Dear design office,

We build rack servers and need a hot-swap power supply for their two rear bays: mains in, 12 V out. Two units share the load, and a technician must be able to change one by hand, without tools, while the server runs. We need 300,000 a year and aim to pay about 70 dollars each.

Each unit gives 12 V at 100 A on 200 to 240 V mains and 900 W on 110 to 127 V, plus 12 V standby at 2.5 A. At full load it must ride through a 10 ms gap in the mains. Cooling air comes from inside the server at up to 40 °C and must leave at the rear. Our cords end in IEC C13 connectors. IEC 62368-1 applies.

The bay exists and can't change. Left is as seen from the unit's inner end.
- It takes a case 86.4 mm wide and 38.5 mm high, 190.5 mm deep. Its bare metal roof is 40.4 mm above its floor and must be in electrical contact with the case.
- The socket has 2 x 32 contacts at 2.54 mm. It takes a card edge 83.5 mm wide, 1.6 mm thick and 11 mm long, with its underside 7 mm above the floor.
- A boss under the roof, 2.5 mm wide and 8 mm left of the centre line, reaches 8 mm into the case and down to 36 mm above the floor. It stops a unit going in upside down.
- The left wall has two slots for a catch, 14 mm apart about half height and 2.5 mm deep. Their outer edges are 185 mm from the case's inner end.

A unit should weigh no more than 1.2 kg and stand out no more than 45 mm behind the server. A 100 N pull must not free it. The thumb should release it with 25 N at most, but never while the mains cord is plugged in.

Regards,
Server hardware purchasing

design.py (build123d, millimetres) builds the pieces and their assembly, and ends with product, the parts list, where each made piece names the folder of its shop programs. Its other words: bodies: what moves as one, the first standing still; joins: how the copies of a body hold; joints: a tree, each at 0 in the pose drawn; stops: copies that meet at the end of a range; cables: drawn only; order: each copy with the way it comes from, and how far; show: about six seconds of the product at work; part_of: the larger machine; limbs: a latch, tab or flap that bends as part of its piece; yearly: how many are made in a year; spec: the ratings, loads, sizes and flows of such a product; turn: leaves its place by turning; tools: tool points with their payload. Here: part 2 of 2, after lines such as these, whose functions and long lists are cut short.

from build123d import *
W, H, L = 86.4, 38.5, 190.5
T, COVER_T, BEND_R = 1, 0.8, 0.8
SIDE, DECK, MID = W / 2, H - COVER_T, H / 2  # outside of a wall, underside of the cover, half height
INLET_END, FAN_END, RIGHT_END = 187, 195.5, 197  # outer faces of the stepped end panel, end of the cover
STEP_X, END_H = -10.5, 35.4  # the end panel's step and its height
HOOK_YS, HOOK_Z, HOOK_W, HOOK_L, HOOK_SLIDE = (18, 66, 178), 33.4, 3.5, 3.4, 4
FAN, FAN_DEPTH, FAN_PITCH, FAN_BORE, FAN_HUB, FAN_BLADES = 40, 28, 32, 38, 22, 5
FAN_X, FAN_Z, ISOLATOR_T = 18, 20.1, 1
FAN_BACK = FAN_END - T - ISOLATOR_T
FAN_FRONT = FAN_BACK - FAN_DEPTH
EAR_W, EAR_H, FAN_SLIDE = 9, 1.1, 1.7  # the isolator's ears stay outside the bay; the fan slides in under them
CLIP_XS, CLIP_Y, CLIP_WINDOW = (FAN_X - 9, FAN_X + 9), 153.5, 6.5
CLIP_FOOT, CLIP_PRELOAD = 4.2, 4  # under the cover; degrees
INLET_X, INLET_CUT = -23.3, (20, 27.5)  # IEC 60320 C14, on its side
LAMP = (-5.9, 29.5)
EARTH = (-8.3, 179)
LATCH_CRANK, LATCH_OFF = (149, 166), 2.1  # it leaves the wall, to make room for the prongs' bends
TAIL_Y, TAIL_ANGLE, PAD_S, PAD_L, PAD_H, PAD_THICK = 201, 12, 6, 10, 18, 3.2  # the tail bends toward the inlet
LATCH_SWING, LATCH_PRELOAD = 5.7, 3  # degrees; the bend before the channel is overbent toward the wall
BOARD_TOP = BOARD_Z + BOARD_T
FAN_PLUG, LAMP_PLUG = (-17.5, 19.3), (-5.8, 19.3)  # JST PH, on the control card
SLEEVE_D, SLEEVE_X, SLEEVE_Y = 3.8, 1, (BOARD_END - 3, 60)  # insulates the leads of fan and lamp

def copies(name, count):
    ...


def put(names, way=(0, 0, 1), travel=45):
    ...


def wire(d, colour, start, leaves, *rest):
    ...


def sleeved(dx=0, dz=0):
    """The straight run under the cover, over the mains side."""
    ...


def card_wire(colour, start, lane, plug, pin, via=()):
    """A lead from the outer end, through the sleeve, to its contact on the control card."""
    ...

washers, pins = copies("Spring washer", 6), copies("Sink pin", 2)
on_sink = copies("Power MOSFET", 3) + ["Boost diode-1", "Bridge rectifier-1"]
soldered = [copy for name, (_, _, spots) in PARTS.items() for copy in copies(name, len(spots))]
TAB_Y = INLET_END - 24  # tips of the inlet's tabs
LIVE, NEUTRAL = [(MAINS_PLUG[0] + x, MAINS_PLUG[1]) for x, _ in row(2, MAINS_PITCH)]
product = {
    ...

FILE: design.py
    "joins": [
        *[[copy, "Base-1", "press"] for copy in copies("Standoff", 6) + ["Earth stud-1"]],
        *[[copy, "Heat sink-1", "press"] for copy in pins],
        *[[copy, "Cover-1", "stake"] for copy in copies("Earthing finger", 2)],
        *[[copy, other, "stake"] for copy in copies("Panel rivet", 3) for other in ("Base-1", "End panel-1")],
        *[[copy, "Liner-1", "glue"] for copy in copies("Bumper", 2)],
        *[[copy, other, "stake"] for copy in copies("Rivet", 2) for other in ("Base-1", "Latch-1")],
        *[[copy, "Main board-1", "solder"] for copy in soldered + copies("Rectifier sink", 2) + copies("Bus bar", 2) + copies("Solder joint", 8)],
        *[[copy, "Main board-1", "glue"] for copy in ("Bulk capacitor-1", "Boost choke-1", "Main transformer-1")],  # against knocks
        ["Control card-1", "Control header-1", "solder"], ["PFC card-1", "PFC header-1", "solder"],
        ["Thumb pad-1", "Latch-1", "overmould"], ["Mains inlet-1", "End panel-1", "snap"], ["Status lamp-1", "Fan isolator-1", "glue"],
        ["Rating label-1", "Cover-1", "glue"], ["Service label-1", "Cover-1", "glue"],
        ["Serial label-1", "Rating label-1", "glue"],
    ],

    "joints": [{"name": "fan", "type": "hinge", "on": "case", "moves": "rotor", "at": (FAN_X, FAN_BACK, FAN_Z), "axis": (0, 1, 0)}],
    # the strip bends all the way from its rivets to the channel
    "limbs": [{"name": "latch", "of": "Latch-1", "box": [(-SIDE - 5, LATCH_CRANK[0] + 1, 0), (INLET_X, TAIL_Y + 2 * PAD_L, H)],
               "at": (-SIDE + T, LATCH_CRANK[0] + 1, MID), "axis": (0, 0, -1), "range": [0, LATCH_SWING], "with": ["Thumb pad-1"]}],
    "stops": [{"joint": "latch", "at": 0, "between": ["latch", "Base-1"]},
              {"joint": "latch", "at": LATCH_SWING, "between": ["latch", "Mains inlet-1"]}],
    "cables": [
        # Soldered to the inlet's tabs and sleeved before it is snapped in; live and neutral end in a plug on the board.
        # By IEC 60320, with the earth pin toward +x, live is the lower pin.
        wire(2.6, "brown", (INLET_X - 2, TAB_Y, MID - 7), (0, -1, 0.5), ((-27.5, 159, 21), (-0.2, -0.1, 1)), ((-30, 152, 33.6), (-0.5, -1, 0)),
             ((*LIVE, 26), (0, 0, -1)), (*LIVE, BOARD_TOP + 2), (0, 0, -1)),
        wire(2.6, "blue", (INLET_X - 2, TAB_Y, MID + 7), (0.3, -1, 0), ((-24.5, 150, 30), (0, -1, 0)),
             ((*NEUTRAL, 25), (0, 0, -1)), (*NEUTRAL, BOARD_TOP + 2), (0, 0, -1)),
        wire(2.6, "green", (INLET_X + 2, TAB_Y, MID), (0.6, -1, 0), ((-16, 161, 17), (1, 0, -0.5)), ((EARTH[0], 164, 8), (0, 0, -1)),
             (EARTH[0], EARTH[1] - 11, T + 2.15), (0, 1, 0)),
        *[card_wire(colour, (FAN_X - FAN / 2 + 1.5, FAN_FRONT, FAN_Z + 8 + 1.2 * k), k - 2, FAN_PLUG, 2 * k - 3)
          for k, colour in enumerate(("black", "red", "yellow", "blue"))],
        *[card_wire(colour, (LAMP[0] + dx, FAN_BACK - 7, LAMP[1]), k + 2, LAMP_PLUG, 2 * k - 1,
                    via=[((LAMP[0] + 1.5 + dx / 2, FAN_FRONT, END_H), (0.3, -1, 0))])
          for k, (colour, dx) in enumerate((("black", -1.25), ("white", 1.25)))],
        wire(SLEEVE_D, "black", *sleeved()[0], *sleeved()[1]),
    ],
    "order": [
        put(["Base-1"]),
        put(copies("Standoff", 6) + ["Earth stud-1"], (0, 0, -1), 10),
        {"put": ["End panel-1"], "turn": {"at": (T / 2 - SIDE, INLET_END - T / 2, MID), "axis": (0, 0, 1), "angle": 9},
         "path": [(1.5, 0.25, 0), (0, 30, 0)]},
        put(["Panel rivet-1", "Panel rivet-2"], (1, 0, 0), 5), put(["Panel rivet-3"], (0, 0, -1), 5),
        put(["Mains inlet-1"], (0, 1, 0), 30),
        {"group": "latch", "steps": [put(["Latch-1"]), put(["Thumb pad-1"], (0, 1, 0), 15)]},  # the pad is moulded in place
        {"put": ["@latch"], "path": [(3.3, 0, 0), (0, 75, 0)]},
        put(copies("Rivet", 2), (-1, 0, 0), 5),
        {"group": "isolator", "steps": [put(["Fan isolator-1"]), put(["Status lamp-1"], (0, -1, 0), 8)]},
        {"put": ["@isolator"], "path": [(0, -9.5, 0), (0, 0, 45)]},
        put(["Toothed washer-1"]), put(["Earth terminal-1"]), put(["Earth nut-1"]),
        {"put": ["Fan frame-1", "Fan rotor-1"], "path": [(0, -FAN_SLIDE, 0), (0, 0, 45)]},
        put(["Handle-1"], (0, 1, 0), 15), put(copies("Fan screw", 4), (0, 1, 0), 40),
        {"put": ["Liner-1"], "path": [(0, 0, 6.5), (0, -170, 0)]},
        put(copies("Bumper", 2)),
        {"group": "sink", "steps": [
            put(["Heat sink-1"]), put(pins, (0, 0, -1), 5), put(["Thermal pad-1"], (-1, 0, 0), 5), put(on_sink, (-1, 0, 0), 10),
            put(copies("Insulating bush", 4), (-1, 0, 0), 10), put(washers[1:], (-1, 0, 0), 5),
            put(copies("Device screw", 4) + ["Bridge screw-1"], (-1, 0, 0), 15)]},
        {"group": "control", "steps": [put(["Control card-1"]), put(["Control header-1"], (-1, 0, 0), 5)]},
        {"group": "pfc", "steps": [put(["PFC card-1"]), put(["PFC header-1"], (0, -1, 0), 5)]},
        {"group": "board", "steps": [
            put(["Main board-1"]), put(copies("Rectifier sink", 2)),
            put([copy for copy in soldered if copy not in on_sink + pins and "header" not in copy]),
            put(["@sink"]), put(["@control"]), put(["@pfc"]),
            # the bus bars follow when all else is soldered, trimmed and inspected, and are soldered from above
            put(copies("Bus bar", 2), (0, 0, -1), 10), put(copies("Solder joint", 8))]},  # the solder flows in molten
        {"put": ["@board"], "path": [(0, 0, 3.2), (0, -175, 0)]},
        put(washers[:1]), put(copies("Board screw", 3) + ["Earth screw-1"] + copies("Sink screw", 2)),
        {"group": "cover", "steps": [  # each finger is pushed on with its tail lifted and its lance flat; a punch then sets the lance
            put(["Cover-1"]), {"put": copies("Earthing finger", 2), "turn": {"at": (0, CLIP_Y - 1, H), "axis": (1, 0, 0), "angle": 5},
                               "path": [(0, CLIP_FOOT + 0.3, 0), (0, 0, 5)]}]},
        {"put": ["@cover"], "path": [(0, -HOOK_SLIDE, 0), (0, 0, 30)]},
        put(copies("Cover screw", 4), travel=8),
        put(["Rating label-1", "Service label-1"], travel=5), put(["Serial label-1"], travel=5),
    ],
    "show": [{"light": True, "seconds": 0.5}, {"move": {"fan": 1800}, "seconds": 3, "steady": True}, {"light": False, "seconds": 0.5},
             {"move": {"latch": LATCH_SWING}, "seconds": 1}, {"move": {"latch": 0}, "seconds": 1}],
    "spec": {
        "volts": 230, "watts": 1200, "grams": 960,
        "mates": [["Mains inlet-1", "C14"], ["Fan frame-1", "fan 40"]],
        "swap": {"pull": (0, 1, 0), "grip": "Handle-1", "release": "latch", "tools": False},
        "air": {"in": (0, -1, 0), "watts": 119, "rise": 15},
        "amps": {"Bus bar-1": 100, "Bus bar-2": 100},
        "loads": [{"on": "Handle-1", "newtons": 100, "way": (0, 1, 0)}],
    },
}
